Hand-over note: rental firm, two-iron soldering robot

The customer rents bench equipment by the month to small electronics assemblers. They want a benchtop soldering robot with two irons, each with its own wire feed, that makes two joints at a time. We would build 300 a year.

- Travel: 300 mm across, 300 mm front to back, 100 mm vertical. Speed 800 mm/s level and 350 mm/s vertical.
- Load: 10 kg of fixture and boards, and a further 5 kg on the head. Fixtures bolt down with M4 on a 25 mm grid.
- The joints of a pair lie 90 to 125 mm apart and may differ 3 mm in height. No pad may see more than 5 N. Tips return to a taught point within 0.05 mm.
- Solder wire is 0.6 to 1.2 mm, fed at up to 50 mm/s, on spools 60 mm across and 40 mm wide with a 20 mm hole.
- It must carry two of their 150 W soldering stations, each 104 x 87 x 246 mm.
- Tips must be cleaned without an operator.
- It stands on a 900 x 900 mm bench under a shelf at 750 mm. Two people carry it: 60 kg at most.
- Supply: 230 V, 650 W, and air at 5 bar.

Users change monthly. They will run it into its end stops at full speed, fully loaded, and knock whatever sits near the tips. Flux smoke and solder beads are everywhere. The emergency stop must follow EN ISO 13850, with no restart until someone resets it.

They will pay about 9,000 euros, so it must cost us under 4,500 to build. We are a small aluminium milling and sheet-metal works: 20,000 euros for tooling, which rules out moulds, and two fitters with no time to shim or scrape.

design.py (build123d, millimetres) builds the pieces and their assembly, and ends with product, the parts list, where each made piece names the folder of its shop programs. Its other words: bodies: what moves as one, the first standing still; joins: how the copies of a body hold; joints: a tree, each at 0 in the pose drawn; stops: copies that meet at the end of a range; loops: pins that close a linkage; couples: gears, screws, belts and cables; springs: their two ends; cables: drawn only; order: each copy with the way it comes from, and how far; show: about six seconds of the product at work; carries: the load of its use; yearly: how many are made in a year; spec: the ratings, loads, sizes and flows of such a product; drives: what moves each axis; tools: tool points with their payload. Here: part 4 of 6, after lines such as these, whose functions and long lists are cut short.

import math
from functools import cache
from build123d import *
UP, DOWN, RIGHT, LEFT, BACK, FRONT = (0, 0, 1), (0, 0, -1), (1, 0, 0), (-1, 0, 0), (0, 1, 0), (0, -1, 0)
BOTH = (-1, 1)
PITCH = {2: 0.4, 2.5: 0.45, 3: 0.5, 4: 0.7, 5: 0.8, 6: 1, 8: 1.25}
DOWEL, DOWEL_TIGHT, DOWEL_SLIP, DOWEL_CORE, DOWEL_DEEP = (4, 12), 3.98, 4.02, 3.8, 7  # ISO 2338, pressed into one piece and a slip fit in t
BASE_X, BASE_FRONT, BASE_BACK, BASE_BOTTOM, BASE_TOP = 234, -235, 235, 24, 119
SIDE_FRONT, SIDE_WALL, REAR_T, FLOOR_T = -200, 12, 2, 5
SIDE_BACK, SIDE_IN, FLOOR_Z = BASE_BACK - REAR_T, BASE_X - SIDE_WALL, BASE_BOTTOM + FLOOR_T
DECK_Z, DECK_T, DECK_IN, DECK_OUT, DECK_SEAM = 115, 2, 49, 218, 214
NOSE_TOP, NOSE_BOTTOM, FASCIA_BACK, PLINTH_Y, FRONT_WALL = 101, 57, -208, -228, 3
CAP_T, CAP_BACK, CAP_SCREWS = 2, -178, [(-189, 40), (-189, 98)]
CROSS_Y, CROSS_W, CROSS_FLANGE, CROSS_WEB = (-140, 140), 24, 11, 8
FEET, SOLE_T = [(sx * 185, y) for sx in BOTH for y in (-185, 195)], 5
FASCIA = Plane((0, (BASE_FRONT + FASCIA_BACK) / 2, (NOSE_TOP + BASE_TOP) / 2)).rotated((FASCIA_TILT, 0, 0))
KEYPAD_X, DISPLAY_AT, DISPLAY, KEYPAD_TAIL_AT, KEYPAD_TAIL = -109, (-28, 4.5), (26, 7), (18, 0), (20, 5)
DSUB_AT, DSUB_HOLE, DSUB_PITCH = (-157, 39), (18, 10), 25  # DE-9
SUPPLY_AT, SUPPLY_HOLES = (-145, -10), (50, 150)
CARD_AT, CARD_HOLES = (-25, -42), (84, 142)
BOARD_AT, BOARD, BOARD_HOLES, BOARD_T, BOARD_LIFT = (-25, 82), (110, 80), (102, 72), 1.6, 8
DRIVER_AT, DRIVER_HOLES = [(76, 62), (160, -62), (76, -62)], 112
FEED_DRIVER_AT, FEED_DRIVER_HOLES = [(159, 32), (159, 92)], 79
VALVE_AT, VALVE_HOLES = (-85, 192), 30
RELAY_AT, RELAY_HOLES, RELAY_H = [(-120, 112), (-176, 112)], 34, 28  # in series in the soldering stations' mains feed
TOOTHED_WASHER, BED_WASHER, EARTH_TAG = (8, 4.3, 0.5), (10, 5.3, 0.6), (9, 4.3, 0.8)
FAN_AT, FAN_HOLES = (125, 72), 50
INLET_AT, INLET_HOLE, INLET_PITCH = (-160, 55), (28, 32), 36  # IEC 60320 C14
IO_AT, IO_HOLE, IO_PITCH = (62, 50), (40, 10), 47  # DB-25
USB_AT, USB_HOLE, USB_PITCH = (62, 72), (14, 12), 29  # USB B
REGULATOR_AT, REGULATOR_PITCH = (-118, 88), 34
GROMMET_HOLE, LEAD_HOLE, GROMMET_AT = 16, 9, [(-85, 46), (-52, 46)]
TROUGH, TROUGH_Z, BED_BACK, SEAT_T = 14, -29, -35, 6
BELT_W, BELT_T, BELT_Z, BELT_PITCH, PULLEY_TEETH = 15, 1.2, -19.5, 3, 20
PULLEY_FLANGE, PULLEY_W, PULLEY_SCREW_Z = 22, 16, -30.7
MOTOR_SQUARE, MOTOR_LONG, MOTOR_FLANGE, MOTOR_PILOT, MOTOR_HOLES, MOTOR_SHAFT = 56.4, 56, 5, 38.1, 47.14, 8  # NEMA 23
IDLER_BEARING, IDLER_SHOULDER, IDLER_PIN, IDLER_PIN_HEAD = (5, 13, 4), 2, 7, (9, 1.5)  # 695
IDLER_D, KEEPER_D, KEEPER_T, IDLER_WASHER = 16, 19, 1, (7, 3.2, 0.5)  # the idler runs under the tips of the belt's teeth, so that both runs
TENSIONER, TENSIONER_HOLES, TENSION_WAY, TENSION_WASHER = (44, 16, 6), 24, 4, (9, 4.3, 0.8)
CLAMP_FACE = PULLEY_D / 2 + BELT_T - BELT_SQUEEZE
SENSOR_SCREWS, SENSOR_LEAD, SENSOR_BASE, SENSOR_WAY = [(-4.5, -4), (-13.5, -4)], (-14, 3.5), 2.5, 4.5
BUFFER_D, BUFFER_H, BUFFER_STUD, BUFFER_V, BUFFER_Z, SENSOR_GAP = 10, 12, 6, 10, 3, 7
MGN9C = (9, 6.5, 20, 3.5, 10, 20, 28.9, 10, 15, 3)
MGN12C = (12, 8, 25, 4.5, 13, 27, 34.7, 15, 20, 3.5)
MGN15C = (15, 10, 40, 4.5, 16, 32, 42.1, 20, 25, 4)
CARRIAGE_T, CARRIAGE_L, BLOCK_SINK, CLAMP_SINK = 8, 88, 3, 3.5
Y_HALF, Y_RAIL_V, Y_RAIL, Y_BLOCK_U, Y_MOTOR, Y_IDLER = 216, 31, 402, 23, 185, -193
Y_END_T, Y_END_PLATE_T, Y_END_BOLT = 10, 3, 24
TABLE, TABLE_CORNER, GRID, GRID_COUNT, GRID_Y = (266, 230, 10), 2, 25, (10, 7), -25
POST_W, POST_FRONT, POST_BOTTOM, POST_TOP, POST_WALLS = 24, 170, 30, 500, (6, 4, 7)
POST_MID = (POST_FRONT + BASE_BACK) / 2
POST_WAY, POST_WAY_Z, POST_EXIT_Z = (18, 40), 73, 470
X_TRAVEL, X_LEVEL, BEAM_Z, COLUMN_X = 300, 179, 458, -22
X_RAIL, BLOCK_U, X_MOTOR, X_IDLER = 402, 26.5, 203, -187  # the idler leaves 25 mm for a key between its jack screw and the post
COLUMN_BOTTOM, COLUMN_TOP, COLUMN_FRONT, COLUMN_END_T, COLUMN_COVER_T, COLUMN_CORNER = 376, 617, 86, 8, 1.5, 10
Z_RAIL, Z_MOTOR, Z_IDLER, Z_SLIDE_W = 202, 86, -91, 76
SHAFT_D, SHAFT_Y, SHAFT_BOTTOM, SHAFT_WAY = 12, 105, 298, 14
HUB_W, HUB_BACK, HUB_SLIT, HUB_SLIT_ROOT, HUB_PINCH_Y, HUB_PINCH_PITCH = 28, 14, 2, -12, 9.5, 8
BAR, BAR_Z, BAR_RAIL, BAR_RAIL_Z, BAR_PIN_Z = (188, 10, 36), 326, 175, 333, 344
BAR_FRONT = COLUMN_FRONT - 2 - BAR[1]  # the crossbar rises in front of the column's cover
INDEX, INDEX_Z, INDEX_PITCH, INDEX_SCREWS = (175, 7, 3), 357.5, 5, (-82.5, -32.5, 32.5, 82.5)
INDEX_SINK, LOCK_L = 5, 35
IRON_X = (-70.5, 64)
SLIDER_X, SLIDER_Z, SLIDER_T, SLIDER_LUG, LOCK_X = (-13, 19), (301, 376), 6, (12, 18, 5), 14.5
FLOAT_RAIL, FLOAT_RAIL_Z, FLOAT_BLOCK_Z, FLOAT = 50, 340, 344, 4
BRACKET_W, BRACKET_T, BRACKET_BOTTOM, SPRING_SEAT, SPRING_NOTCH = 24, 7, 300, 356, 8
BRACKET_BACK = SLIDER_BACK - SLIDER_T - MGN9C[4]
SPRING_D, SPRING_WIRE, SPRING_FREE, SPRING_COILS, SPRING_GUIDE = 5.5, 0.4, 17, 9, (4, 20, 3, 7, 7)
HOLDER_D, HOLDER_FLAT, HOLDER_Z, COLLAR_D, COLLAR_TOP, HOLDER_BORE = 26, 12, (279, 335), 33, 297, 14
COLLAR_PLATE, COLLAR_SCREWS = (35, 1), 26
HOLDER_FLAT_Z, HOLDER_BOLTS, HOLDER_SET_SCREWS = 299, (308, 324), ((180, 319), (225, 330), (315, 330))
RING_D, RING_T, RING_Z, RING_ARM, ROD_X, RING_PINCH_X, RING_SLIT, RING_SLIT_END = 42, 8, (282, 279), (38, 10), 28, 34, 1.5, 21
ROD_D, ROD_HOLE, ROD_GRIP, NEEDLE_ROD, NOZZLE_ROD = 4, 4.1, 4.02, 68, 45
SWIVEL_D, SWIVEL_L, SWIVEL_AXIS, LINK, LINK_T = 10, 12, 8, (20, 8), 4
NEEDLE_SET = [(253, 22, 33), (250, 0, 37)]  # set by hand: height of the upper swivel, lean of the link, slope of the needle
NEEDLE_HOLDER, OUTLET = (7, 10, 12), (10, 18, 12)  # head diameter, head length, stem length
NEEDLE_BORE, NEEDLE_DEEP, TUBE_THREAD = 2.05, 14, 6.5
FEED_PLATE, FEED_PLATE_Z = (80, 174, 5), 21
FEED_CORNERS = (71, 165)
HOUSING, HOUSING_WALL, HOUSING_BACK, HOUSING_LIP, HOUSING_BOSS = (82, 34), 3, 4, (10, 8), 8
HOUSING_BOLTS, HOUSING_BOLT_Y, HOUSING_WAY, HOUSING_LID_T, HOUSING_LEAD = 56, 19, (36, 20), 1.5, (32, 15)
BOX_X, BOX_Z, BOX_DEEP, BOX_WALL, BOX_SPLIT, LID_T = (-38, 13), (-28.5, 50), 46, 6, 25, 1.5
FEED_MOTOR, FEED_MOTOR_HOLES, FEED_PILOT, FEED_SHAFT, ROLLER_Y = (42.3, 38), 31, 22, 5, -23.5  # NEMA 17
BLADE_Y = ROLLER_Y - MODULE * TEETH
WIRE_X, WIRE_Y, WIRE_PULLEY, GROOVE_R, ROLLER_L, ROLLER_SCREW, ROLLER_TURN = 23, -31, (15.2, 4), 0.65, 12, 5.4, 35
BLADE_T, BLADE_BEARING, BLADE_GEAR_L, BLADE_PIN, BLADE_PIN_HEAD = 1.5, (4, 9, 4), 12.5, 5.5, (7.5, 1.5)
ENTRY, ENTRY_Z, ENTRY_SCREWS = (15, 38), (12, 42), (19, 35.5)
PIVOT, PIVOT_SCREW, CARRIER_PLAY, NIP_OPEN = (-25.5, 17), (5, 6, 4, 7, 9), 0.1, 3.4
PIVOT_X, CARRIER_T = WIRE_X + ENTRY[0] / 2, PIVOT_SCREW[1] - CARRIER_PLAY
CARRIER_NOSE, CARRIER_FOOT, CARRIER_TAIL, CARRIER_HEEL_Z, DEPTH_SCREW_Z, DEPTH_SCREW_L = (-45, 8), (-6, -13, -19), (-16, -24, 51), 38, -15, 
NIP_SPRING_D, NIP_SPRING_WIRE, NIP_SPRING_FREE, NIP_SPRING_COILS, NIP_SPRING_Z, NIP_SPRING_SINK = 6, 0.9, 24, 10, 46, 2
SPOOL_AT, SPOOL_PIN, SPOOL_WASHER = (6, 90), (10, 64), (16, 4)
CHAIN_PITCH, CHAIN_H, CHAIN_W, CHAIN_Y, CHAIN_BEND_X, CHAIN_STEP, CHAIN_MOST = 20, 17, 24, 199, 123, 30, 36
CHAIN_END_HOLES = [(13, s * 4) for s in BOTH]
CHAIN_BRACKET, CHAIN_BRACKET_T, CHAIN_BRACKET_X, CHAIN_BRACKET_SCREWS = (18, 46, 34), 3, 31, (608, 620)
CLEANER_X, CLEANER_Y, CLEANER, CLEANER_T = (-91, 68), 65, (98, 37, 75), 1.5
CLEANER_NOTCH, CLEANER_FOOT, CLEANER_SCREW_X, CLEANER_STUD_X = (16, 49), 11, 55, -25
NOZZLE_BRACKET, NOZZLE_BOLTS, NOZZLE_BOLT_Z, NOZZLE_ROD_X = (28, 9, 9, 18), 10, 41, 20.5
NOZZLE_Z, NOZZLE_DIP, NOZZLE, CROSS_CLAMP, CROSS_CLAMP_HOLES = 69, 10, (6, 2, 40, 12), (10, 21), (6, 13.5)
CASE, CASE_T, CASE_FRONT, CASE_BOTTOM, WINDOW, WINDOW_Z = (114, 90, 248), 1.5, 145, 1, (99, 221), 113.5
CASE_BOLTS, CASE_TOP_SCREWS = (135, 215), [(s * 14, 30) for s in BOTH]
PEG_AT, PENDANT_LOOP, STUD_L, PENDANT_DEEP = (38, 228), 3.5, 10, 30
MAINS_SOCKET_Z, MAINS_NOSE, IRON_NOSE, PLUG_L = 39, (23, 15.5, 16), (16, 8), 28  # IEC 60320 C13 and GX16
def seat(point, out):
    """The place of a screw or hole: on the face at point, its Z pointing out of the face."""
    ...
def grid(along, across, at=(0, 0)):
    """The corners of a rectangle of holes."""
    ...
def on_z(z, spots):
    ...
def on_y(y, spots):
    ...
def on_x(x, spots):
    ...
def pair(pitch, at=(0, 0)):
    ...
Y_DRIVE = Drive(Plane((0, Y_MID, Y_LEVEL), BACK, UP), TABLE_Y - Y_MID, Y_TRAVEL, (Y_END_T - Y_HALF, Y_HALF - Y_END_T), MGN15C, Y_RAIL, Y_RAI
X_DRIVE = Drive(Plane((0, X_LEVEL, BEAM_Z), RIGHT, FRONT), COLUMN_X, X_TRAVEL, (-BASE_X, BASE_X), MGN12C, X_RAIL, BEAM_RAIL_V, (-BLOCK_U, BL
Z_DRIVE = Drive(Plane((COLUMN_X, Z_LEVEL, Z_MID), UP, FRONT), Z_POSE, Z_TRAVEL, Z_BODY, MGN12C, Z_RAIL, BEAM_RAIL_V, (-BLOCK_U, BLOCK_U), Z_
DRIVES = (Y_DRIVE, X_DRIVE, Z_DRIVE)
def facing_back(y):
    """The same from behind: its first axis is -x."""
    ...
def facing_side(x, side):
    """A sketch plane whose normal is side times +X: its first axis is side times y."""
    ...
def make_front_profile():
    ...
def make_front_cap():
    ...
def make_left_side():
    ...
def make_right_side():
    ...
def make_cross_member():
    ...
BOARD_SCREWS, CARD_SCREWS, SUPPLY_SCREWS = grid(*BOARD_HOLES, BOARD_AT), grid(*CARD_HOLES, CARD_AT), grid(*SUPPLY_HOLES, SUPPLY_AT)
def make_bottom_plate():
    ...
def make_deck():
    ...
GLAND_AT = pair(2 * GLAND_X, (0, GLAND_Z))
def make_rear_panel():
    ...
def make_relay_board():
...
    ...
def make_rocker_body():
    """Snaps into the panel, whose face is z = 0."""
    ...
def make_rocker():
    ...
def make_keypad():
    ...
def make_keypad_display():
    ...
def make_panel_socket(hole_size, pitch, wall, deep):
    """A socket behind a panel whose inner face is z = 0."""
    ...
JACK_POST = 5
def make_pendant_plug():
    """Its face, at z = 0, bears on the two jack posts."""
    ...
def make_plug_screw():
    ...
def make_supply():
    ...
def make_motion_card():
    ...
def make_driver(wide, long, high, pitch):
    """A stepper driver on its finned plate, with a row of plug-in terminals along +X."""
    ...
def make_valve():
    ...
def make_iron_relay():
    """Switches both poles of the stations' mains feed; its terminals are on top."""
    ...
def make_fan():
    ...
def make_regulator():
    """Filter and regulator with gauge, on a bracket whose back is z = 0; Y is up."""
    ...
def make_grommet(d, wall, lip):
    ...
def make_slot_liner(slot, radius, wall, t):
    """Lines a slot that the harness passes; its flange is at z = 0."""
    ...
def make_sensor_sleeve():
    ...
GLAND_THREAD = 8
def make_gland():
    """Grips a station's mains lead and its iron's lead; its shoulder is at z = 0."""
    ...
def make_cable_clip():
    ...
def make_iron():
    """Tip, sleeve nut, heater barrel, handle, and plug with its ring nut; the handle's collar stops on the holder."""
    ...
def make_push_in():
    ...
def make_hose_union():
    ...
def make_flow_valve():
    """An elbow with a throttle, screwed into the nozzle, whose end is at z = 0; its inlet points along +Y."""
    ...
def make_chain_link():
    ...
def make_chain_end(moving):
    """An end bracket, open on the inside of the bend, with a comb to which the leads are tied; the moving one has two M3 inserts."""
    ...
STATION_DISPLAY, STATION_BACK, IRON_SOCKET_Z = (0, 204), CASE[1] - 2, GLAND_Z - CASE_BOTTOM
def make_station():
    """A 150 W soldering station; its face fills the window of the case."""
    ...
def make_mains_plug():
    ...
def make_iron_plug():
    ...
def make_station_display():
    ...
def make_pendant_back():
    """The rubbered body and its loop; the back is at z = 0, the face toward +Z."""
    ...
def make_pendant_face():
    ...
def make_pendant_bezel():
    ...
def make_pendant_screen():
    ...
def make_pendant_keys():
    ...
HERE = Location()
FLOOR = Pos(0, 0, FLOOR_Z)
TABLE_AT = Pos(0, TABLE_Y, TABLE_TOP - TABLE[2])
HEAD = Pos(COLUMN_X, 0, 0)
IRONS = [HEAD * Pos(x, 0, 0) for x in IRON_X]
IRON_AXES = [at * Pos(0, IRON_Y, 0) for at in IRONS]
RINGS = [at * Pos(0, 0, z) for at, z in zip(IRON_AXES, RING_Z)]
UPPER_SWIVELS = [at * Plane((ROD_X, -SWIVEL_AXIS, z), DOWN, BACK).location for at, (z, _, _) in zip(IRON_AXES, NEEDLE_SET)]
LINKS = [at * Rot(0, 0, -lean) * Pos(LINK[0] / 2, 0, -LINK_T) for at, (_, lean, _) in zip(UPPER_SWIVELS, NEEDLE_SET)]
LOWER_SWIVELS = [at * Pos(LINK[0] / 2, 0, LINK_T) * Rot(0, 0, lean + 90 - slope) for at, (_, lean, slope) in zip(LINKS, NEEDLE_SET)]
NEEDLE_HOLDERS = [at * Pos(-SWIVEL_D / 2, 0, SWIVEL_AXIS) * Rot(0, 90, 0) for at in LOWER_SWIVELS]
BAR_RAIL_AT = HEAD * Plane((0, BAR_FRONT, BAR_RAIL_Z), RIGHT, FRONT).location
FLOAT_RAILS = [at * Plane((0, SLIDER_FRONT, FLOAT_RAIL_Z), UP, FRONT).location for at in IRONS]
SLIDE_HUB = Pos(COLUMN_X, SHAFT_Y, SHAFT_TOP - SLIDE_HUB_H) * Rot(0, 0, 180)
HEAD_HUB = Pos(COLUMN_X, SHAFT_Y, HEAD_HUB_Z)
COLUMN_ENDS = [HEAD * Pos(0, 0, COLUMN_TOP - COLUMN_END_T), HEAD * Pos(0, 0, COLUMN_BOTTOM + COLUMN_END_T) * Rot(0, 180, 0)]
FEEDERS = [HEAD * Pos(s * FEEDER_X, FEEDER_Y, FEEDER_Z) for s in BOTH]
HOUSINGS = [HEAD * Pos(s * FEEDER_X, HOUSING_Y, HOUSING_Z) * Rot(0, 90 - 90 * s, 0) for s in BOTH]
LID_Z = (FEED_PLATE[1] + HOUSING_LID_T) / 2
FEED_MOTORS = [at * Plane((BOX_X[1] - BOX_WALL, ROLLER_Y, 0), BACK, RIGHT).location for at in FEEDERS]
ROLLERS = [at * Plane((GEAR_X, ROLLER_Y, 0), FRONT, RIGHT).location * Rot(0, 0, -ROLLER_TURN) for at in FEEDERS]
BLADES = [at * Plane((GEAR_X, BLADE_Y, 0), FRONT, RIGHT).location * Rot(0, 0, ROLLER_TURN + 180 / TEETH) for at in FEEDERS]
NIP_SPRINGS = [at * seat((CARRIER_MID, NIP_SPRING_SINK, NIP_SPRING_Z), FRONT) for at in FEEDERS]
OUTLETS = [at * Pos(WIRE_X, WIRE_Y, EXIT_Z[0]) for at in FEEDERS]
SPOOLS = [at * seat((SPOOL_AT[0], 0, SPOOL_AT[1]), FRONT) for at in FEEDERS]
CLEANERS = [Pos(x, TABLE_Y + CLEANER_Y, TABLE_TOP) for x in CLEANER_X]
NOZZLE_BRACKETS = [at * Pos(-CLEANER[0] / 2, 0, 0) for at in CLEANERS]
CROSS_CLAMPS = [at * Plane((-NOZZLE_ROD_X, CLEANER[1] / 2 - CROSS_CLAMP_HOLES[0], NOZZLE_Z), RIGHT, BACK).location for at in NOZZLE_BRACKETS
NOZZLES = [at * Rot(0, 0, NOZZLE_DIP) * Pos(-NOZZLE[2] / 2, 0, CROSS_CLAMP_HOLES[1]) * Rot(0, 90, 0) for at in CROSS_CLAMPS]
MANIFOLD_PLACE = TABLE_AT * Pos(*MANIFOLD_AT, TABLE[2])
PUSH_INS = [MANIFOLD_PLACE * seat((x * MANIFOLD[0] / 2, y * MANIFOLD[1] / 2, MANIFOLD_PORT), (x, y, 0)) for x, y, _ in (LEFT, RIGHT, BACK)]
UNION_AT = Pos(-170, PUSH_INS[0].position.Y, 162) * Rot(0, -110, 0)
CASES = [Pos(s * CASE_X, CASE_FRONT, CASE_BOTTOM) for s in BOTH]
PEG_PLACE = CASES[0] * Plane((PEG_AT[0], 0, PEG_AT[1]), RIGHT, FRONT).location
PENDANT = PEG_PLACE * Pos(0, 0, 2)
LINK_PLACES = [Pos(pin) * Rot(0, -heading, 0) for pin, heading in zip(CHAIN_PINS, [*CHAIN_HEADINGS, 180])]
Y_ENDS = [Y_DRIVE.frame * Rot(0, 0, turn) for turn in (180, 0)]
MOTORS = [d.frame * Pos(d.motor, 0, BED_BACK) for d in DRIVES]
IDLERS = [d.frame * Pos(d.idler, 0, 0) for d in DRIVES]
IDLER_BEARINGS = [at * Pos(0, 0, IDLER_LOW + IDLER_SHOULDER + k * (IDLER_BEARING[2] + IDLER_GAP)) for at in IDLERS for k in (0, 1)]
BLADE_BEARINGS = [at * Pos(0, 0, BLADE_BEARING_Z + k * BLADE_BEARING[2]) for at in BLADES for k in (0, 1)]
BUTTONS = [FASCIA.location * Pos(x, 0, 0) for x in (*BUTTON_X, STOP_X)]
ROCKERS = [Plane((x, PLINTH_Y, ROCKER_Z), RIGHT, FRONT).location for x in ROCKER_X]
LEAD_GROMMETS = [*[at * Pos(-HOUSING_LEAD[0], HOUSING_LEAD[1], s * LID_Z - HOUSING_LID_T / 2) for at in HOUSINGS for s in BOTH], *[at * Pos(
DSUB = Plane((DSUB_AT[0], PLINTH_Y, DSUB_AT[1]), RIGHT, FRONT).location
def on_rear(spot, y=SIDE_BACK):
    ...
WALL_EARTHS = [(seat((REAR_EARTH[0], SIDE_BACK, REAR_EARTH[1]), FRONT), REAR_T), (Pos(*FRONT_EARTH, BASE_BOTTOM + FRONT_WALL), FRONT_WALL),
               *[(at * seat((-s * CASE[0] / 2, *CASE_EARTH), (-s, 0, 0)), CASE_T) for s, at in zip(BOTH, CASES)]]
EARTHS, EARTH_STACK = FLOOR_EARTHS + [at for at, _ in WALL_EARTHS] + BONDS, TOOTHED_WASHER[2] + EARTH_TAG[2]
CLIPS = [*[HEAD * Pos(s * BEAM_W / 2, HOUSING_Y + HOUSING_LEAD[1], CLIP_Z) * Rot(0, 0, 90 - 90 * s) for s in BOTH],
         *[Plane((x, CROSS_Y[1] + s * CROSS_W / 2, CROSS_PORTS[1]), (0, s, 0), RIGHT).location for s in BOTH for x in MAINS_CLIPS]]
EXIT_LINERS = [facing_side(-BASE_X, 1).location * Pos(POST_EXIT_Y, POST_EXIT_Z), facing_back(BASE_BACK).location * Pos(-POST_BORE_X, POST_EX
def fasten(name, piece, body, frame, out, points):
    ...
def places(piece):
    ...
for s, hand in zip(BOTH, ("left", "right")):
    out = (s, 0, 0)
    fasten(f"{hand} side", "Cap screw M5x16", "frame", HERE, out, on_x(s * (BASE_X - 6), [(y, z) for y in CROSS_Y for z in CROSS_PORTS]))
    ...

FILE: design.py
for k, hand in enumerate(("left", "right")):
    slider, iron, feeder = f"{hand} slider", f"{hand} iron", FEEDERS[k]
    fasten(f"{hand} slider", "Cap screw M3x6", slider, IRONS[k], FRONT, on_y(SLIDER_FRONT + BLOCK_SINK, SLIDER_BOLTS))
    fasten(f"{hand} float rail", "Cap screw M3x8", slider, IRONS[k], FRONT, on_y(SLIDER_FRONT - MGN9C[1] + MGN9C[3], FLOAT_RAIL_SCREWS))
    fasten(f"{hand} lock", "Lock screw", slider, IRONS[k], FRONT, [(LOCK_X, BAR_FRONT - INDEX[2] - LOCK_L, INDEX_Z)])
    fasten(f"{hand} bracket", "Cap screw M3x6", iron, IRONS[k], FRONT, on_y(BRACKET_BACK - BRACKET_T + 3.5, BRACKET_BOLTS))
    fasten(f"{hand} holder", "Cap screw M3x8", iron, IRONS[k], BACK, [(0, BRACKET_BACK - 3.5, z) for z in HOLDER_BOLTS])
    fasten(f"{hand} spring", "Shoulder screw", iron, IRONS[k], UP, [(0, SPRING_Y, SLIDER_Z[1])])
    for n, (out, level) in enumerate(HOLDER_GRIPS):
        fasten(f"{hand} iron {n}", "Set screw M4x6", iron, IRON_AXES[k], out, [level + out * (HOLDER_BORE / 2 - 0.02 + 6)])
    fasten(f"{hand} collar", "Cap screw M2x5", iron, IRON_AXES[k], DOWN, on_z(HOLDER_Z[0] - COLLAR_PLATE[1], pair(COLLAR_SCREWS)))
    for way, out in (("side", LEFT), ("front", FRONT)):
        fasten(f"{hand} ring {way}", "Thumb screw", iron, RINGS[k], out, [Vector(out) * (COLLAR_D / 2 - 0.05 + 8) + (0, 0, RING_T / 2)])
    fasten(f"{hand} rod", "Cap screw M3x10", iron, RINGS[k], FRONT, [(RING_PINCH_X, -RING_ARM[1] / 2, RING_T / 2)])
    fasten(f"{hand} upper swivel", "Cap screw M3x6", iron, UPPER_SWIVELS[k] * Rot(0, 0, 180), BACK, [(0, ROD_D / 2 + 6, SWIVEL_AXIS)])
    fasten(f"{hand} lower swivel", "Set screw M3x3", iron, LOWER_SWIVELS[k] * Rot(0, 0, 180), BACK, [(0, ROD_D / 2 + 3, SWIVEL_AXIS)])
    fasten(f"{hand} link", "Cap screw M3x8", iron, LINKS[k], DOWN, on_z(0, pair(LINK[0])))
    fasten(f"{hand} housing", "Cap screw M4x8", "column", HOUSINGS[k], RIGHT, [(HOUSING_WALL - HOUSING[0] / 2, HOUSING_BOLT_Y, s * HOUSING_BOLTS / 2) for s in BOTH])
    for s, end in zip(BOTH, ("lower", "upper")):
        fasten(f"{hand} housing {end}", "Button screw M3x6", "column", HOUSINGS[k], (0, 0, s * (2 * k - 1)), on_z(s * (2 * k - 1) * (LID_Z + HOUSING_LID_T / 2), HOUSING_LID_SCREWS))
    fasten(f"{hand} feeder plate", "Button screw M3x10", "column", feeder, FRONT, on_y(0, grid(*FEED_CORNERS, (0, FEED_PLATE_Z))))
    fasten(f"{hand} walls", "Cap screw M3x8", "column", feeder, BACK, on_y(FEED_PLATE[2] - 3.2, WALL_SCREWS))
    fasten(f"{hand} pivot", "Pivot screw", "column", feeder, RIGHT, on_x(PIVOT_X + PIVOT_SCREW[1], [PIVOT]))
    fasten(f"{hand} depth", f"Cap screw M3x{DEPTH_SCREW_L}", f"{hand} carrier", feeder, FRONT, [(CARRIER_MID, -DEPTH_SCREW_L, DEPTH_SCREW_Z)])
    fasten(f"{hand} spring seat", "Cap screw M2x5", f"{hand} carrier", feeder, BACK, [(CARRIER_MID, CARRIER_TAIL[0], NIP_SPRING_Z)])
    fasten(f"{hand} guides", "Cap screw M3x10", "column", feeder, BACK, on_y(FEED_PLATE[2], GUIDE_SCREWS[0] + GUIDE_SCREWS[1] + TERMINAL_SCREWS))
    fasten(f"{hand} catch", "Cap screw M3x16", "column", feeder, BACK, on_y(-6, [CATCH_AT]))
    fasten(f"{hand} feed motor", "Cap screw M3x6", "column", feeder, RIGHT, on_x(BOX_X[1] - 3.2, grid(FEED_MOTOR_HOLES, FEED_MOTOR_HOLES, (ROLLER_Y, 0))))
    fasten(f"{hand} lids", "Button screw M2.5x5", "column", feeder, FRONT, on_y(LID_FRONT, UPPER_LID_SCREWS + LOWER_LID_SCREWS))
    fasten(f"{hand} entry", "Guide screw", "column", feeder, FRONT, [(WIRE_X, WIRE_Y - ROD_D / 2 - 6, z) for z in ENTRY_SCREWS])
    fasten(f"{hand} exit", "Set screw M3x5", "column", feeder, FRONT, [(WIRE_X, WIRE_Y - ROD_D / 2 - 5, EXIT_SCREW)])
    fasten(f"{hand} roller", "Set screw M3x4", f"{hand} roller", ROLLERS[k], RIGHT, [(FEED_SHAFT / 2 - 0.5 + 4, 0, ROLLER_SCREW)])
    fasten(f"{hand} blade", "Cap screw M2x5", f"{hand} carrier", BLADES[k], DOWN, [(0, 0, BLADE_BEARING_Z - 0.3)])
    fasten(f"{hand} spool back", "Cap screw M4x16", "column", SPOOLS[k], DOWN, [(0, 0, -FEED_PLATE[2])])
    fasten(f"{hand} spool front", "Cap screw M4x12", "column", SPOOLS[k], UP, [(0, 0, SPOOL_PIN[1] + 2 * SPOOL_WASHER[1])])
    fasten(f"{hand} cleaner", "Button screw M4x8", "table", TABLE_AT, UP, on_z(TABLE[2] + CLEANER_T, CLEANER_SCREWS[k]))
    fasten(f"{hand} nozzle bracket", "Cap screw M3x12", "table", NOZZLE_BRACKETS[k], LEFT, on_x(-NOZZLE_BRACKET[2], NOZZLE_BOLT_SPOTS))
    fasten(f"{hand} nozzle rod", "Cap screw M3x6", "table", NOZZLE_BRACKETS[k], LEFT, [(-NOZZLE_ROD_X - ROD_D / 2 - 6, CLEANER[1] / 2, NOZZLE_ARM_Z + NOZZLE_BRACKET[1] / 2)])
    fasten(f"{hand} cross clamp", "Set screw M3x4", "table", CROSS_CLAMPS[k], DOWN, [(0, 0, CROSS_CLAMP_HOLES[0] - ROD_D / 2 - 4)])
    fasten(f"{hand} nozzle", "Set screw M3x4", "table", CROSS_CLAMPS[k], UP, [(0, 0, CROSS_CLAMP_HOLES[1] + NOZZLE[0] / 2 + 4)])
    fasten(f"{hand} station", "Button screw M3x8", "frame", CASES[k], UP, on_z(CASE[2], CASE_TOP_SCREWS))


def each(part, spots):
    return [at * part for at in spots]


if __name__ == "__main__":
    rails = {d: make_rail(d.guide, d.rail) for d in DRIVES}
    rail_places = {d: [d.frame * Pos(0, s * d.rail_v, d.seat) for s in BOTH] for d in DRIVES}
    block_places = {d: [d.carriage * Pos(u, v, 0) for u, v in d.blocks] for d in DRIVES}
    carriages = [d.carriage for d in DRIVES]
    assembly = Compound(children=[
        HERE * make_left_side(),  # Left side-1
        HERE * make_right_side(),  # Right side-1
        *each(make_cross_member(), [Pos(0, y, 0) for y in CROSS_Y]),  # Cross member
        Pos(0, 0, BASE_BOTTOM) * make_bottom_plate(),  # Bottom plate-1
        HERE * make_front_profile(),  # Front profile-1
        *each(make_front_cap(), [Pos(-BASE_X - CAP_T, 0, 0), Pos(BASE_X, 0, 0)]),  # Front cap
        Pos(0, SIDE_BACK, 0) * make_rear_panel(),  # Rear panel-1
        *each(make_deck(), [Pos(0, (SIDE_FRONT + SIDE_BACK) / 2, DECK_Z) * Rot(0, 0, turn) for turn in (180, 0)]),  # Deck
        *each(make_foot(), [Pos(x, y, 0) for x, y in FEET]),  # Foot
        *each(make_foot_sole(), [Pos(x, y, 0) for x, y in FEET]),  # Foot sole
        *each(make_nut(8, 13, 6.8), [Pos(x, y, BASE_BOTTOM - 6.8) for x, y in FEET]),  # Foot nut
        *each(make_push_button(), BUTTONS[:-1]),  # Push button
        BUTTONS[-1] * make_stop_body(),  # Stop button-1
        BUTTONS[-1] * make_stop_head(),  # Stop head-1
        *each(make_nut(16, 18.5, 2.8), [at * Pos(0, 0, -FRONT_WALL - 2.8) for at in BUTTONS]),  # Button nut
        *each(make_rocker_body(), ROCKERS),  # Rocker switch
        ROCKERS[0] * make_rocker(),  # Green rocker-1
        ROCKERS[1] * make_rocker(),  # Red rocker-1
        FASCIA.location * Pos(KEYPAD_X, 0, 0) * make_keypad(),  # Keypad-1
        FASCIA.location * Pos(KEYPAD_X, 0, 0) * make_keypad_display(),  # Keypad display-1
        DSUB * Pos(0, 0, -FRONT_WALL) * make_panel_socket(DSUB_HOLE, DSUB_PITCH, FRONT_WALL, 10),  # Pendant socket-1
        *each(make_spacer(JACK_POST, 7, 4.8), [DSUB * Pos(x, y, 0) for x, y in pair(DSUB_PITCH)]),  # Jack post
        DSUB * Pos(0, 0, JACK_POST) * make_pendant_plug(),  # Pendant plug-1
        *each(make_plug_screw(), [DSUB * Pos(x, y, JACK_POST + 10) for x, y in pair(DSUB_PITCH)]),  # Plug screw
        FLOOR * Pos(*SUPPLY_AT, 0) * make_supply(),  # Power supply-1
        FLOOR * Pos(*CARD_AT, 0) * make_motion_card(),  # Motion card-1
        *each(make_driver(76, 118, 30, DRIVER_HOLES), [FLOOR * Pos(x, y, 0) for x, y in DRIVER_AT]),  # Axis driver
        *each(make_driver(55, 86, 20, FEED_DRIVER_HOLES), [FLOOR * Pos(x, y, 0) * Rot(0, 0, 90) for x, y in FEED_DRIVER_AT]),  # Feeder driver
        *each(make_spacer(BOARD_LIFT, 4), [FLOOR * Pos(x, y, 0) for x, y in BOARD_SCREWS]),  # Board spacer
        FLOOR * Pos(*BOARD_AT, BOARD_LIFT) * make_relay_board(),  # Relay board-1
        FLOOR * Pos(*VALVE_AT, 0) * make_valve(),  # Air valve-1
        *each(make_iron_relay(), [FLOOR * Pos(x, y, 0) for x, y in RELAY_AT]),  # Iron relay
        *each(make_tube(*TOOTHED_WASHER), EARTHS),  # Toothed washer
        *each(make_tube(*EARTH_TAG), [at * Pos(0, 0, TOOTHED_WASHER[2]) for at in EARTHS]),  # Earth tag
        *each(make_lock_nut(), [at * Pos(0, 0, EARTH_STACK) for at, _ in WALL_EARTHS]),  # Earth nut
        on_rear(FAN_AT) * make_fan(),  # Fan-1
        on_rear(INLET_AT) * make_panel_socket(INLET_HOLE, INLET_PITCH, REAR_T, 36),  # Mains inlet-1
        on_rear(IO_AT) * make_panel_socket(IO_HOLE, IO_PITCH, REAR_T, 10),  # IO socket-1
        on_rear(USB_AT) * make_panel_socket(USB_HOLE, USB_PITCH, REAR_T, 18),  # USB socket-1
        on_rear(REGULATOR_AT, BASE_BACK) * make_regulator(),  # Air regulator-1
        *each(make_grommet(GROMMET_HOLE, REAR_T, 2), [on_rear(at) for at in GROMMET_AT]),  # Grommet
        *each(make_gland(), [on_rear(at, BASE_BACK) for at in GLAND_AT]),  # Cable gland
        *each(make_nut(20, 24, 5), [on_rear(at, SIDE_BACK - 5) for at in GLAND_AT]),  # Gland nut
        *each(make_grommet(LEAD_HOLE, LID_T, 1.2), LEAD_GROMMETS),  # Lead grommet
        *each(make_slot_liner(POST_WAY, 6, SIDE_WALL, 1), [facing_side(s * SIDE_IN, -s).location * Pos(-s * POST_MID, POST_WAY_Z) for s in BOTH]),  # Slot grommet
        *each(make_slot_liner(POST_EXIT, 5.5, POST_WALLS[0], 0.5), EXIT_LINERS),  # Exit grommet
        Y_DRIVE.frame * make_y_bed(),  # Y bed-1
        *each(make_tube(*BED_WASHER), [Y_DRIVE.frame * Pos(u, v, TROUGH_Z) for u, v in BED_BOLTS]),  # Bed washer
        *each(make_y_end_block(), [at * Pos(Y_HALF - Y_END_T / 2, 0, 0) for at in Y_ENDS]),  # Y end block
        *each(make_y_end_plate(), [at * Pos(Y_HALF, 0, 0) for at in Y_ENDS]),  # Y end plate
        Y_DRIVE.frame * make_y_cover(),  # Y cover-1
        Y_DRIVE.carriage * make_saddle(),  # Saddle-1
        TABLE_AT * make_table(),  # Table-1
        HERE * make_left_post(),  # Left post-1
        HERE * make_right_post(),  # Right post-1
        *each(make_post_cap(), [Pos(s * (BASE_X + POST_W / 2), POST_MID, POST_TOP) for s in BOTH]),  # Post cap
        X_DRIVE.frame * make_beam(),  # Beam-1
        X_DRIVE.frame * Pos(0, 0, X_LEVEL - POST_FRONT) * make_cover_strip(),  # Cover strip-1
        X_DRIVE.carriage * make_x_carriage(),  # X carriage-1
        Z_DRIVE.frame * make_column(),  # Column-1
        COLUMN_ENDS[0] * make_column_top(),  # Column top-1
        COLUMN_ENDS[1] * make_column_foot(),  # Column foot-1
        HEAD * Pos(0, COLUMN_FRONT, (COLUMN_BOTTOM + COLUMN_TOP) / 2) * make_column_cover(),  # Column cover-1
        *each(make_cable_clip(), CLIPS),  # Cable clip
        Z_DRIVE.carriage * make_z_slide(),  # Z slide-1
        *each(rails[Y_DRIVE], rail_places[Y_DRIVE]),  # Y rail
        *each(rails[X_DRIVE], rail_places[X_DRIVE]),  # X rail
        *each(rails[Z_DRIVE], rail_places[Z_DRIVE]),  # Z rail
        *each(make_block(MGN15C), block_places[Y_DRIVE]),  # Y block
        *each(make_block(MGN12C), block_places[X_DRIVE]),  # X block
        *each(make_block(MGN12C), block_places[Z_DRIVE]),  # Z block
        *each(make_buffer(), places("Buffer")),  # Buffer
        *each(make_stepper(MOTOR_SQUARE, MOTOR_LONG, MOTOR_PILOT, MOTOR_SHAFT), MOTORS[:2]),  # Axis motor
        *each(make_rotor(MOTOR_SHAFT, 21, 49), MOTORS[:2]),  # Axis rotor
        MOTORS[2] * make_stepper(MOTOR_SQUARE, MOTOR_LONG, MOTOR_PILOT, MOTOR_SHAFT, brake=30),  # Brake motor-1
        MOTORS[2] * make_rotor(MOTOR_SHAFT, 21, 49),  # Brake rotor-1
        *each(make_pulley(), [d.frame * Pos(d.motor, 0, 0) for d in DRIVES]),  # Pulley
        Y_DRIVE.frame * make_belt(Y_DRIVE),  # Y belt-1
        X_DRIVE.frame * make_belt(X_DRIVE),  # X belt-1
        Z_DRIVE.frame * make_belt(Z_DRIVE),  # Z belt-1
        *each(make_tensioner(), [at * Pos(0, 0, IDLER_PIN_LOW) for at in IDLERS]),  # Tensioner
        *each(make_tube(*TENSION_WASHER), [at * Pos(x, y, IDLER_PIN_LOW - TENSION_WASHER[2]) for at in IDLERS for x, y in pair(TENSIONER_HOLES)]),  # Tensioner washer
        *each(make_idler_pin(), [at * Pos(0, 0, IDLER_PIN_LOW) for at in IDLERS]),  # Idler pin
        *each(make_idler(), [at * Pos(0, 0, IDLER_LOW) for at in IDLERS]),  # Idler
        *each(make_idler_sleeve(), [at * Pos(0, 0, IDLER_BEARING[2]) for at in IDLER_BEARINGS[::2]]),  # Idler sleeve
        *each(make_bearing_ring(IDLER_BEARING, 7.6, False), IDLER_BEARINGS),  # Idler inner ring
        *each(make_bearing_ring(IDLER_BEARING, 7.6, True), IDLER_BEARINGS),  # Idler outer ring
        *each(make_tube(*IDLER_WASHER), [at * Pos(0, 0, IDLER_LOW + IDLER_H) for at in IDLERS]),  # Idler washer
        *each(make_belt_keeper(), [at * Pos(0, 0, KEEPER_Z) for at in IDLERS]),  # Belt keeper
        *each(make_belt_clamp(), carriages),  # Belt clamp
        *each(make_clamp_plate(), [at * Pos(0, CLAMP_FACE, 0) for at in carriages]),  # Clamp plate
        *each(make_flag(), carriages),  # Flag
        *each(make_home_sensor(), [d.frame * Pos(d.sensor, 0, TROUGH_Z) for d in DRIVES]),  # Home sensor
        *each(make_sensor_sleeve(), [d.frame * Pos(d.sensor + SENSOR_LEAD[0], SENSOR_LEAD[1], BED_BACK) for d in DRIVES]),  # Sensor grommet
        SLIDE_HUB * make_slide_clamp(),  # Slide clamp-1
        HEAD_HUB * make_head_clamp(),  # Head clamp-1
        HEAD * Pos(0, SHAFT_Y, SHAFT_BOTTOM) * make_head_shaft(),  # Head shaft-1
        HEAD * Pos(0, BAR_FRONT, 0) * make_crossbar(),  # Crossbar-1
        HEAD * Pos(0, BAR_FRONT, INDEX_Z) * make_index_strip(),  # Index strip-1
        HEAD * seat((0, BAR_FRONT + 8, BAR_PIN_Z), FRONT) * make_rod(STOP_PIN_D, 16),  # Stop pin-1
        *each(make_end_stop(), [HEAD * Pos(s * END_STOP_X, BAR_FRONT, 0) for s in BOTH]),  # End stop
        BAR_RAIL_AT * make_rail(MGN12C, BAR_RAIL),  # Pitch rail-1
        *each(make_block(MGN12C), [BAR_RAIL_AT * Pos(x, 0, MGN12C[4]) for x in IRON_X]),  # Pitch block
        *each(make_slider(), IRONS),  # Slider
        *each(make_rail(MGN9C, FLOAT_RAIL), FLOAT_RAILS),  # Float rail
        *each(make_block(MGN9C), [at * Pos(FLOAT_BLOCK_Z - FLOAT_RAIL_Z, 0, MGN9C[4]) for at in FLOAT_RAILS]),  # Float block
        *each(make_iron_bracket(), IRONS),  # Iron bracket
        *each(make_iron_spring(), [at * Pos(0, SPRING_Y, SPRING_SEAT) for at in IRONS]),  # Iron spring
        *each(make_iron_holder(), IRON_AXES),  # Iron holder
        *each(make_collar_plate(), [at * Pos(0, 0, HOLDER_Z[0] - COLLAR_PLATE[1]) for at in IRON_AXES]),  # Collar plate
        *each(make_iron(), IRON_AXES),  # Iron
        *each(make_clamp_ring(), RINGS),  # Clamp ring
        *each(make_needle_rod(), [at * Pos(ROD_X, 0, z - SWIVEL_D / 2 - 1) for at, (z, _, _) in zip(IRON_AXES, NEEDLE_SET)]),  # Needle rod
        *each(make_swivel(), [at * Rot(0, 0, 180) for at in UPPER_SWIVELS + LOWER_SWIVELS]),  # Swivel
        *each(make_needle_link(), LINKS),  # Needle link
        *each(make_needle_holder(), NEEDLE_HOLDERS),  # Needle holder
        *each(make_needle(), [at * Pos(0, 0, NEEDLE_HOLDER[2] - NEEDLE_DEEP) for at in NEEDLE_HOLDERS]),  # Needle
        *each(make_feeder_housing(), HOUSINGS),  # Feeder housing
        *each(make_housing_lid(), [at * Pos(0, 0, s * LID_Z) for at in HOUSINGS for s in BOTH]),  # Housing lid
        *each(make_feeder_plate(), FEEDERS),  # Feeder plate
        *each(make_outer_wall(), [at * Pos(WALL_X[0], 0, 0) for at in FEEDERS]),  # Outer wall
        *each(make_motor_wall(), [at * Pos(WALL_X[1], 0, 0) for at in FEEDERS]),  # Motor wall
        *each(make_upper_lid(), FEEDERS),  # Upper lid
        *each(make_lower_lid(), FEEDERS),  # Lower lid
        *each(make_feeder_foot(), FEEDERS),  # Feeder foot
        *each(make_lid_catch(), [at * Pos(CATCH_AT[0], 0, 0) for at in FEEDERS]),  # Lid catch
        *each(make_stepper(*FEED_MOTOR, FEED_PILOT, FEED_SHAFT), FEED_MOTORS),  # Feed motor
        *each(make_rotor(FEED_SHAFT, 18, 31), [at * Rot(0, 0, 180 - ROLLER_TURN) for at in FEED_MOTORS]),  # Feed rotor
        *each(make_feed_roller(), ROLLERS),  # Feed roller
        *each(make_wire_pulley(), [at * Pos(0, 0, ROLLER_SHOULDER) for at in ROLLERS]),  # Wire pulley
        *each(make_blade_gear(), BLADES),  # Blade gear
        *each(make_blade(), [at * Pos(0, 0, BLADE_SHOULDER) for at in BLADES]),  # Blade
        *each(make_bearing_ring(BLADE_BEARING, 5.6, False), BLADE_BEARINGS),  # Blade inner ring
        *each(make_bearing_ring(BLADE_BEARING, 5.6, True), BLADE_BEARINGS),  # Blade outer ring
        *each(make_blade_pin(), [at * seat((CARRIER_OUT, BLADE_Y, 0), LEFT) for at in FEEDERS]),  # Blade pin
        *each(make_tube(5, 2.2, 0.3), [at * Pos(0, 0, BLADE_BEARING_Z - 0.3) for at in BLADES]),  # Blade washer
        *each(make_blade_carrier(), [at * Pos(CARRIER_MID, 0, 0) for at in FEEDERS]),  # Blade carrier
        *each(make_nip_spring(), NIP_SPRINGS),  # Nip spring
        *each(make_entry_guide(), FEEDERS),  # Entry guide
        *each(make_entry_tube(), [at * Pos(WIRE_X, WIRE_Y, ENTRY_Z[0] - 4) for at in FEEDERS]),  # Entry tube

        *each(make_exit_guide(), FEEDERS),  # Exit guide
        *each(make_outlet(), OUTLETS),  # Outlet
        *each(make_outlet_needle(), [at * Pos(0, 0, OUTLET[2] - NEEDLE_DEEP) for at in OUTLETS]),  # Outlet needle
        *each(make_spool_pin(), [at * Pos(0, 0, SPOOL_WASHER[1]) for at in SPOOLS]),  # Spool pin
        *each(make_spool_washer(), [at * Pos(0, 0, z) for at in SPOOLS for z in (0, SPOOL_WASHER[1] + SPOOL_PIN[1])]),  # Spool washer
        Pos(CHAIN_BRACKET_X, COLUMN_BACK, CHAIN_TOP) * make_chain_bracket(),  # Chain bracket-1
        LINK_PLACES[0] * Pos(-CHAIN_PITCH, 0, 0) * make_chain_end(False),  # Chain fixed end-1
        *each(make_chain_link(), LINK_PLACES[:-1]),  # Chain link
        LINK_PLACES[-1] * make_chain_end(True),  # Chain moving end-1
        CLEANERS[0] * make_left_cleaner_stand(),  # Left cleaner stand-1
        CLEANERS[1] * make_right_cleaner_stand(),  # Right cleaner stand-1
        *each(make_cleaner_box(), CLEANERS),  # Cleaner box
        *each(make_cleaner_tray(), CLEANERS),  # Cleaner tray
        CLEANERS[0] * seat((CLEANER_STUD_X, CLEANER[1] / 2, CLEANER_T), DOWN) * make_clinch_stud(4),  # Cleaner stud-1
        *each(make_clinch_nut(), [at * seat((CLEANER_T, y, z), RIGHT) for at in NOZZLE_BRACKETS for y, z in NOZZLE_BOLT_SPOTS]),  # Clinch nut
        *each(make_nozzle_bracket(), NOZZLE_BRACKETS),  # Nozzle bracket
        *each(make_nozzle_rod(), [at * Pos(-NOZZLE_ROD_X, CLEANER[1] / 2, NOZZLE_Z + 7 - NOZZLE_ROD) for at in NOZZLE_BRACKETS]),  # Nozzle rod
        *each(make_cross_clamp(), CROSS_CLAMPS),  # Cross clamp
        *each(make_air_nozzle(), NOZZLES),  # Air nozzle
        *each(make_flow_valve(), NOZZLES),  # Flow valve
        MANIFOLD_PLACE * make_manifold(),  # Manifold-1
        *each(make_push_in(), PUSH_INS),  # Push-in fitting
        UNION_AT * make_hose_union(),  # Hose union-1
        CASES[0] * make_left_controller_case(),  # Left controller case-1
        CASES[1] * make_right_controller_case(),  # Right controller case-1
        *each(make_station(), CASES),  # Soldering station
        *each(make_station_display(), CASES),  # Station display
        *each(make_mains_plug(), [at * facing_back(STATION_BACK).location * Pos(0, MAINS_SOCKET_Z) for at in CASES]),  # Mains plug
        *each(make_iron_plug(), [at * facing_back(STATION_BACK).location * Pos(0, IRON_SOCKET_Z) for at in CASES]),  # Iron plug
        *each(make_clinch_stud(4), [at * Pos(0, 0, -wall) for at, wall in WALL_EARTHS[2:]]),  # Earth stud
        PEG_PLACE * make_pendant_peg(),  # Pendant peg-1
        PENDANT * make_pendant_back(),  # Pendant-1
        PENDANT * make_pendant_face(),  # Pendant face-1
        PENDANT * make_pendant_bezel(),  # Pendant bezel-1
        PENDANT * make_pendant_screen(),  # Pendant screen-1
        PENDANT * make_pendant_keys(),  # Pendant keys-1
        *each(make_thumb_screw(4, 8, 11), places("Thumb screw")),  # Thumb screw
        *each(make_thumb_screw(3, 6, 8), places("Guide screw")),  # Guide screw
        *each(make_thumb_screw(4, LOCK_L, 9), places("Lock screw")),  # Lock screw
        *each(make_shoulder_screw(*SPRING_GUIDE), places("Shoulder screw")),  # Shoulder screw
        *each(make_shoulder_screw(*PIVOT_SCREW), places("Pivot screw")),  # Pivot screw
        *each(make_rod(*DOWEL), places("Dowel")),  # Dowel
        *each(make_rod(DOWEL[0], HUB_W), places("Cross pin")),  # Cross pin
        *each(make_button_screw(2.5, 5), places("Button screw M2.5x5")),  # Button screw M2.5x5
        *each(make_button_screw(3, 6), places("Button screw M3x6")),  # Button screw M3x6
        *each(make_button_screw(3, 8), places("Button screw M3x8")),  # Button screw M3x8
        *each(make_button_screw(3, 10), places("Button screw M3x10")),  # Button screw M3x10
        *each(make_button_screw(4, 6), places("Button screw M4x6")),  # Button screw M4x6
        *each(make_button_screw(4, 8), places("Button screw M4x8")),  # Button screw M4x8
        *each(make_button_screw(4, 10), places("Button screw M4x10")),  # Button screw M4x10
        *each(make_button_screw(4, 35), places("Button screw M4x35")),  # Button screw M4x35
        *each(make_cap_screw(2, 5), places("Cap screw M2x5")),  # Cap screw M2x5
        *each(make_cap_screw(3, 6), places("Cap screw M3x6")),  # Cap screw M3x6
        *each(make_cap_screw(3, 8), places("Cap screw M3x8")),  # Cap screw M3x8
        *each(make_cap_screw(3, 10), places("Cap screw M3x10")),  # Cap screw M3x10
        *each(make_cap_screw(3, 12), places("Cap screw M3x12")),  # Cap screw M3x12
        *each(make_cap_screw(3, 16), places("Cap screw M3x16")),  # Cap screw M3x16
        *each(make_cap_screw(4, 8), places("Cap screw M4x8")),  # Cap screw M4x8
        *each(make_cap_screw(4, 10), places("Cap screw M4x10")),  # Cap screw M4x10
        *each(make_cap_screw(4, 12), places("Cap screw M4x12")),  # Cap screw M4x12
        *each(make_cap_screw(4, 16), places("Cap screw M4x16")),  # Cap screw M4x16
        *each(make_cap_screw(4, 25), places("Cap screw M4x25")),  # Cap screw M4x25
        *each(make_cap_screw(5, 14), places("Cap screw M5x14")),  # Cap screw M5x14
        *each(make_cap_screw(5, 16), places("Cap screw M5x16")),  # Cap screw M5x16
        *each(make_cap_screw(5, 25), places("Cap screw M5x25")),  # Cap screw M5x25
        *each(make_cap_screw(6, 16), places("Cap screw M6x16")),  # Cap screw M6x16
        *each(make_set_screw(3, 3), places("Set screw M3x3")),  # Set screw M3x3
        *each(make_set_screw(3, 4), places("Set screw M3x4")),  # Set screw M3x4
        *each(make_set_screw(3, 5), places("Set screw M3x5")),  # Set screw M3x5
        *each(make_set_screw(3, 8), places("Set screw M3x8")),  # Set screw M3x8
        *each(make_set_screw(4, 6), places("Set screw M4x6")),  # Set screw M4x6
    ])


def made(material, finish, *names):
    return {name: {"folder": name.lower().replace(" ", "_"), "material": material, "finish": finish} for name in names}


def bought(name, material, finish=None, grams=None, threads=None):
    given = {"bought": name, "material": material, "finish": finish or material, "grams": grams, "threads": threads}
    return {key: value for key, value in given.items() if value}


def thread(m, points, way, depth, male=False, pitch=None):
    return [{"male": male, "d": m, "pitch": pitch or PITCH[m], "from": list(p), "to": list(Vector(p) + Vector(way) * depth)} for p in points]


ORIGIN = [(0, 0, 0)]
STEEL, STAINLESS, ALUMINIUM = "steel C45", "stainless steel 304", "aluminium 6061-T6"
BLACK, FOOT = "black plastic", "levelling foot 43 mm with M8 stud and non-slip rubber sole"
STEPPER, BRAKE_STEPPER = "stepper motor NEMA 23, 56 long, 1.8 deg, 4 A, 1.2 mH, 1.2 N m", "stepper motor NEMA 23, 4 A, 1.2 N m, with 24 V power-off brake 2 N m"
FEED_STEPPER, CHAIN, TEACH = "stepper motor NEMA 17, 38 long, 1.2 A, 0.4 N m", "drag chain 14 x 18, pitch 20, with opening crossbars", "teach pendant with 2.8 inch LCD"
STATION, ROCKER, STOP, KEYS = "soldering station 230 V 150 W, 50 to 500 C, with sensor control and thermal fuse", "rocker switch 2-pole 250 V 10 A, snap-in", "emergency stop switch 16 mm, 2 NC, 250 V 5 A", "membrane keypad with LED display 5 V"


def guide(rail, block, kind, size, length):
    name = f"linear guide {kind} x {length}"
    return {rail: bought(name, STEEL, "stainless steel"), block: bought(name, STEEL, "stainless steel", threads=thread(3, on_z(0, grid(size[7], size[8])), DOWN, size[9]))}


def socket(name, pitch, finish):
    return bought(name, "PBT-GF30 V0", finish, threads=thread(3, on_z(0, pair(pitch)), DOWN, 4))


PIECES = {
    **made("aluminium 6063-T6", "aluminium", "Left side", "Right side", "Cross member", "Front profile", "Y bed", "Y cover", "Left post", "Right post", "Beam", "Cover strip", "Column", "Feeder housing"),
    **made(ALUMINIUM, "aluminium", "Y end block", "Saddle", "Table", "X carriage", "Column top", "Column foot", "Z slide", "Tensioner", "Idler", "Idler sleeve", "Belt clamp", "Slide clamp", "Head clamp", "Crossbar", "End stop",
           "Slider", "Iron bracket", "Iron holder", "Feeder plate", "Outer wall", "Motor wall", "Feeder foot", "Lid catch", "Blade carrier", "Entry guide", "Exit guide", "Spool pin", "Spool washer",
           "Nozzle bracket", "Manifold"),
    **made("aluminium 5052-H32", "aluminium", "Front cap", "Y end plate", "Post cap", "Column cover", "Housing lid", "Upper lid", "Lower lid", "Chain bracket"),
    **made("steel DC01", "#e6eaf0 paint", "Left controller case", "Right controller case", "Pendant peg"),
    **made("mild steel S235", "zinc steel", "Bottom plate", "Clamp plate"),
    **made("mild steel S235", "blackened steel", "Index strip"),
    **made("galvanised steel DX51D", "zinc steel", "Rear panel"),
    **made("steel DC01", "blackened steel", "Flag"),
    **made("steel DC01", "#14171c paint", "Cleaner box", "Left cleaner stand", "Right cleaner stand"),
    **made(STAINLESS, "stainless steel", "Deck", "Needle link", "Needle", "Outlet needle", "Entry tube", "Air nozzle", "Belt keeper", "Cleaner tray", "Collar plate"),
    **made("stainless steel 303", "stainless steel", "Idler pin", "Blade pin", "Needle rod", "Nozzle rod", "Swivel", "Cross clamp", "Needle holder", "Outlet", "Wire pulley"),
    **made("brass C360", "brass", "Clamp ring", "Blade gear"),
    **made(STEEL, "blackened steel", "Feed roller"),
    **made(STEEL, "chrome", "Head shaft"),
    **made("tool steel O1", "steel", "Blade"),
    **made(STAINLESS, "stainless steel", "Iron spring"),
    **made("spring steel", "steel", "Nip spring"),
    **made("FR4", "green plastic", "Relay board"),
    **guide("Y rail", "Y block", "MGN15C", MGN15C, Y_RAIL), **guide("X rail", "X block", "MGN12C", MGN12C, X_RAIL), **guide("Z rail", "Z block", "MGN12C", MGN12C, Z_RAIL),
    **guide("Pitch rail", "Pitch block", "MGN12C", MGN12C, BAR_RAIL), **guide("Float rail", "Float block", "MGN9C", MGN9C, FLOAT_RAIL),
    "Axis motor": bought(STEPPER, STEEL, "black paint", 690), "Axis rotor": bought(STEPPER, STEEL, "stainless steel"),
    "Brake motor": bought(BRAKE_STEPPER, STEEL, "black paint", 1090), "Brake rotor": bought(BRAKE_STEPPER, STEEL, "stainless steel"),
    "Feed motor": bought(FEED_STEPPER, STEEL, "dark grey paint", 280, thread(3, on_z(0, grid(FEED_MOTOR_HOLES, FEED_MOTOR_HOLES)), DOWN, 4.5)), "Feed rotor": bought(FEED_STEPPER, STEEL, "stainless steel"),
    "Pulley": bought("timing pulley HTD 3M, 20 teeth, 15 wide, bore 8", ALUMINIUM, "aluminium", threads=thread(3, [(9, 0, PULLEY_SCREW_Z)], LEFT, 5) + thread(3, [(0, 9, PULLEY_SCREW_Z)], FRONT, 5)),
    **{f"{axis} belt": bought(f"timing belt HTD {2 * (d.motor - d.idler) + PULLEY_TEETH * BELT_PITCH}-3M-15", "rubber", "black rubber") for axis, d in zip("YXZ", DRIVES)},
    "Idler inner ring": {"bought": "BEARING 695"}, "Idler outer ring": {"bought": "BEARING 695"}, "Idler washer": {"bought": "ISO7089 M3"},
    "Blade inner ring": {"bought": "BEARING 684"}, "Blade outer ring": {"bought": "BEARING 684"}, "Blade washer": {"bought": "ISO7089 M2"},
    "Buffer": bought("polyurethane buffer 10 x 12, 90 Shore A, with M3 stud", "TPU", "black rubber", threads=thread(3, ORIGIN, DOWN, BUFFER_STUD, True)),
    "Home sensor": bought("slot photo sensor 24 V NPN, 4 mm gap", "PBT-GF30", BLACK),
    "Dowel": {"bought": f"ISO2338 {DOWEL[0]}x{DOWEL[1]}"}, "Cross pin": {"bought": f"ISO2338 {DOWEL[0]}x{HUB_W}"}, "Cleaner stud": {"bought": f"STUD M4x{STUD_L}"},
    "Stop pin": {"bought": "ISO2338 3x16"}, "Clinch nut": {"bought": "CLINCH M3"}, "Foot nut": {"bought": "ISO4032 M8"},
    "Earth stud": {"bought": f"STUD M4x{STUD_L}"}, "Earth nut": {"bought": "ISO10511 M4"}, "Tensioner washer": {"bought": "ISO7089 M4"},
    "Foot": bought(FOOT, "PA6", BLACK, 55, thread(8, [(0, 0, 16)], UP, FOOT_TOP - 16, True)), "Foot sole": bought(FOOT, "rubber NBR", "black rubber"),
    "Push button": bought("metal push button 16 mm, 1 NO, 36 V 2 A", STAINLESS, "stainless steel", 14, thread(16, ORIGIN, DOWN, 14, True, 1)),
    "Button nut": bought("panel nut M16 x 1", "brass C360", "chrome", threads=thread(16, ORIGIN, UP, 2.8, pitch=1)),
    "Stop button": bought(STOP, "PC", "#f0a818 plastic", threads=thread(16, ORIGIN, DOWN, 14, True, 1)), "Stop head": bought(STOP, "PC", "#d01822 plastic"),
    "Rocker switch": bought(ROCKER, "PA6", BLACK), "Green rocker": bought(ROCKER, "PC", "#0a9a5c plastic"), "Red rocker": bought(ROCKER, "PC", "#a00c18 plastic"),
    "Keypad": bought(KEYS, "PET", "#6f9cbd plastic"), "Keypad display": bought(KEYS, "PC", "#28323c plastic"),
    "Pendant socket": socket("D-sub socket DE-9", DSUB_PITCH, "stainless steel"), "IO socket": socket("D-sub socket DB-25, 8 inputs and 8 outputs", IO_PITCH, "stainless steel"),
    "USB socket": socket("USB B panel socket", USB_PITCH, BLACK), "Mains inlet": socket("IEC C14 inlet 250 V 6 A with fuse and filter", INLET_PITCH, BLACK),
    "Jack post": bought("D-sub jack post M3", "brass C360", "chrome", threads=thread(3, ORIGIN, DOWN, 7, True) + thread(3, [(0, 0, JACK_POST)], DOWN, JACK_POST - 1)),
    "Board spacer": bought("hexagon spacer M3 x 8, male and female", "brass C360", "brass", threads=thread(3, ORIGIN, DOWN, 4, True) + thread(3, [(0, 0, BOARD_LIFT)], DOWN, BOARD_LIFT - 1)),
    "Pendant plug": bought("D-sub plug DE-9, moulded on its lead", "PVC", "#1f3f9a plastic"),
    "Plug screw": bought("D-sub thumb screw M3", "brass C360", "#1f3f9a plastic", threads=thread(3, [(0, 0, -9)], DOWN, 4, True)),
    "Power supply": bought("enclosed power supply 230 V to 24 V 14.6 A 350 W", ALUMINIUM, "aluminium", 760, thread(4, on_z(0, grid(*SUPPLY_HOLES)), UP, 5)),
    "Motion card": bought("DSP motion controller 24 V 5 W, five step and direction outputs", ALUMINIUM, "dark grey paint", 380),
    "Axis driver": bought("stepper driver 24 V, 5.6 A peak, 6400 steps", ALUMINIUM, "black paint", 280),
    "Feeder driver": bought("stepper driver 24 V, 2.2 A peak", ALUMINIUM, "black paint", 100),
    "Air valve": bought("solenoid valve 2/2 normally shut, 24 V 3 W, 8 bar", ALUMINIUM, "dark grey paint", 110),
    "Iron relay": bought("relay 2-pole 250 V 10 A, coil 24 V 1 W, with mounting flange", "PBT-GF30", BLACK, 40),
    "Air regulator": bought("air filter regulator with gauge, 10 bar", ALUMINIUM, "dark grey paint", 160, thread(4, on_z(0, pair(REGULATOR_PITCH)), UP, 5)),
    "Cable gland": bought("cable gland M20 x 1.5 with an insert for two 5 mm leads", "PA6", BLACK, threads=thread(20, ORIGIN, DOWN, GLAND_THREAD, True, 1.5)),
    "Gland nut": bought("lock nut M20 x 1.5", "PA6", BLACK, threads=thread(20, ORIGIN, UP, 5, pitch=1.5)),
    "Exit grommet": bought("oblong rubber grommet 13 x 45", "rubber", "grey rubber"), "Sensor grommet": bought("rubber sleeve grommet for a 4.5 mm hole", "rubber", "black rubber"),
    "Earth tag": bought("ring terminal M4", "copper", "copper"), "Toothed washer": bought("toothed lock washer DIN 6797 A 4.3", "spring steel", "zinc steel"),
    "Bed washer": bought("toothed lock washer DIN 6797 A 5.3", "spring steel", "zinc steel"),
    "Mains plug": bought("rewirable plug IEC 60320 C13, 250 V 10 A", "PA6 V0", BLACK), "Iron plug": bought("keyed plug GX16, 5 poles, 7 A", "zinc", "chrome"),
    "Lead grommet": bought("rubber grommet for a 9 mm hole", "rubber", "grey rubber"), "Slot grommet": bought("oblong rubber grommet 18 x 40", "rubber", "black rubber"),
    "Fan": bought("fan 60 x 15, 24 V 2 W", "PBT-GF30", BLACK, threads=thread(4, on_z(0, grid(FAN_HOLES, FAN_HOLES)), DOWN, 15)),
    "Grommet": bought("rubber grommet for a 16 mm hole", "rubber", "black rubber"), "Cable clip": bought("self-adhesive cable clip 6 mm", "PA6", "#34405a plastic"),
    "Iron": bought("robot soldering iron 24 V 150 W with sensor and plated tip", STAINLESS, "stainless steel", 95),
    "Thumb screw": bought("knurled thumb screw M4x8", STAINLESS, "stainless steel", threads=thread(4, ORIGIN, DOWN, 8, True)),
    "Lock screw": bought(f"knurled thumb screw M4x{LOCK_L}", STEEL, "blackened steel", threads=thread(4, ORIGIN, DOWN, LOCK_L, True)),
    "Shoulder screw": bought("shoulder screw 4 x 20, M3", STAINLESS, "stainless steel", threads=thread(3, [(0, 0, -SPRING_GUIDE[1])], DOWN, SPRING_GUIDE[3], True)),
    "Pivot screw": bought("shoulder screw 5 x 6, M4, low head", STAINLESS, "stainless steel", threads=thread(PIVOT_SCREW[2], [(0, 0, -PIVOT_SCREW[1])], DOWN, PIVOT_SCREW[3], True)),
    "Guide screw": bought("knurled thumb screw M3x6", STEEL, "blackened steel", threads=thread(3, ORIGIN, DOWN, 6, True)),
    "Chain link": bought(CHAIN, "PA6", BLACK), "Chain fixed end": bought(CHAIN, "PA6", BLACK),
    "Chain moving end": bought(CHAIN, "PA6", BLACK, threads=thread(3, on_z(-CHAIN_H / 2, CHAIN_END_HOLES), UP, 3)),
    "Push-in fitting": bought("push-in fitting M5 for 4 mm tube", "brass C360", "brass", threads=thread(5, ORIGIN, DOWN, 4, True)),
    "Hose union": bought("straight push-in union for 4 mm tube", "PBT-GF30", "#d8dee4 plastic"),
    "Flow valve": bought("throttle elbow M5 with push-in port for 4 mm tube", "brass C360", "chrome", threads=thread(5, ORIGIN, UP, 3.5, True)),
    "Soldering station": bought(STATION, "ABS V0", "#14202a plastic", 2700, thread(3, on_z(CASE[2] - CASE_T, CASE_TOP_SCREWS), DOWN, 8)),
    "Station display": bought(STATION, "PC", "#1a0508 plastic"),
    "Pendant": bought(TEACH, "ABS", "#3c4d5c plastic", 320), "Pendant face": bought(TEACH, "ABS", "#6686a0 plastic"), "Pendant bezel": bought(TEACH, "ABS", "#eef2f4 plastic"),
    "Pendant screen": bought(TEACH, "glass", "#1c2c3a plastic"), "Pendant keys": bought(TEACH, "PET", "#b4d2dc plastic"),
}
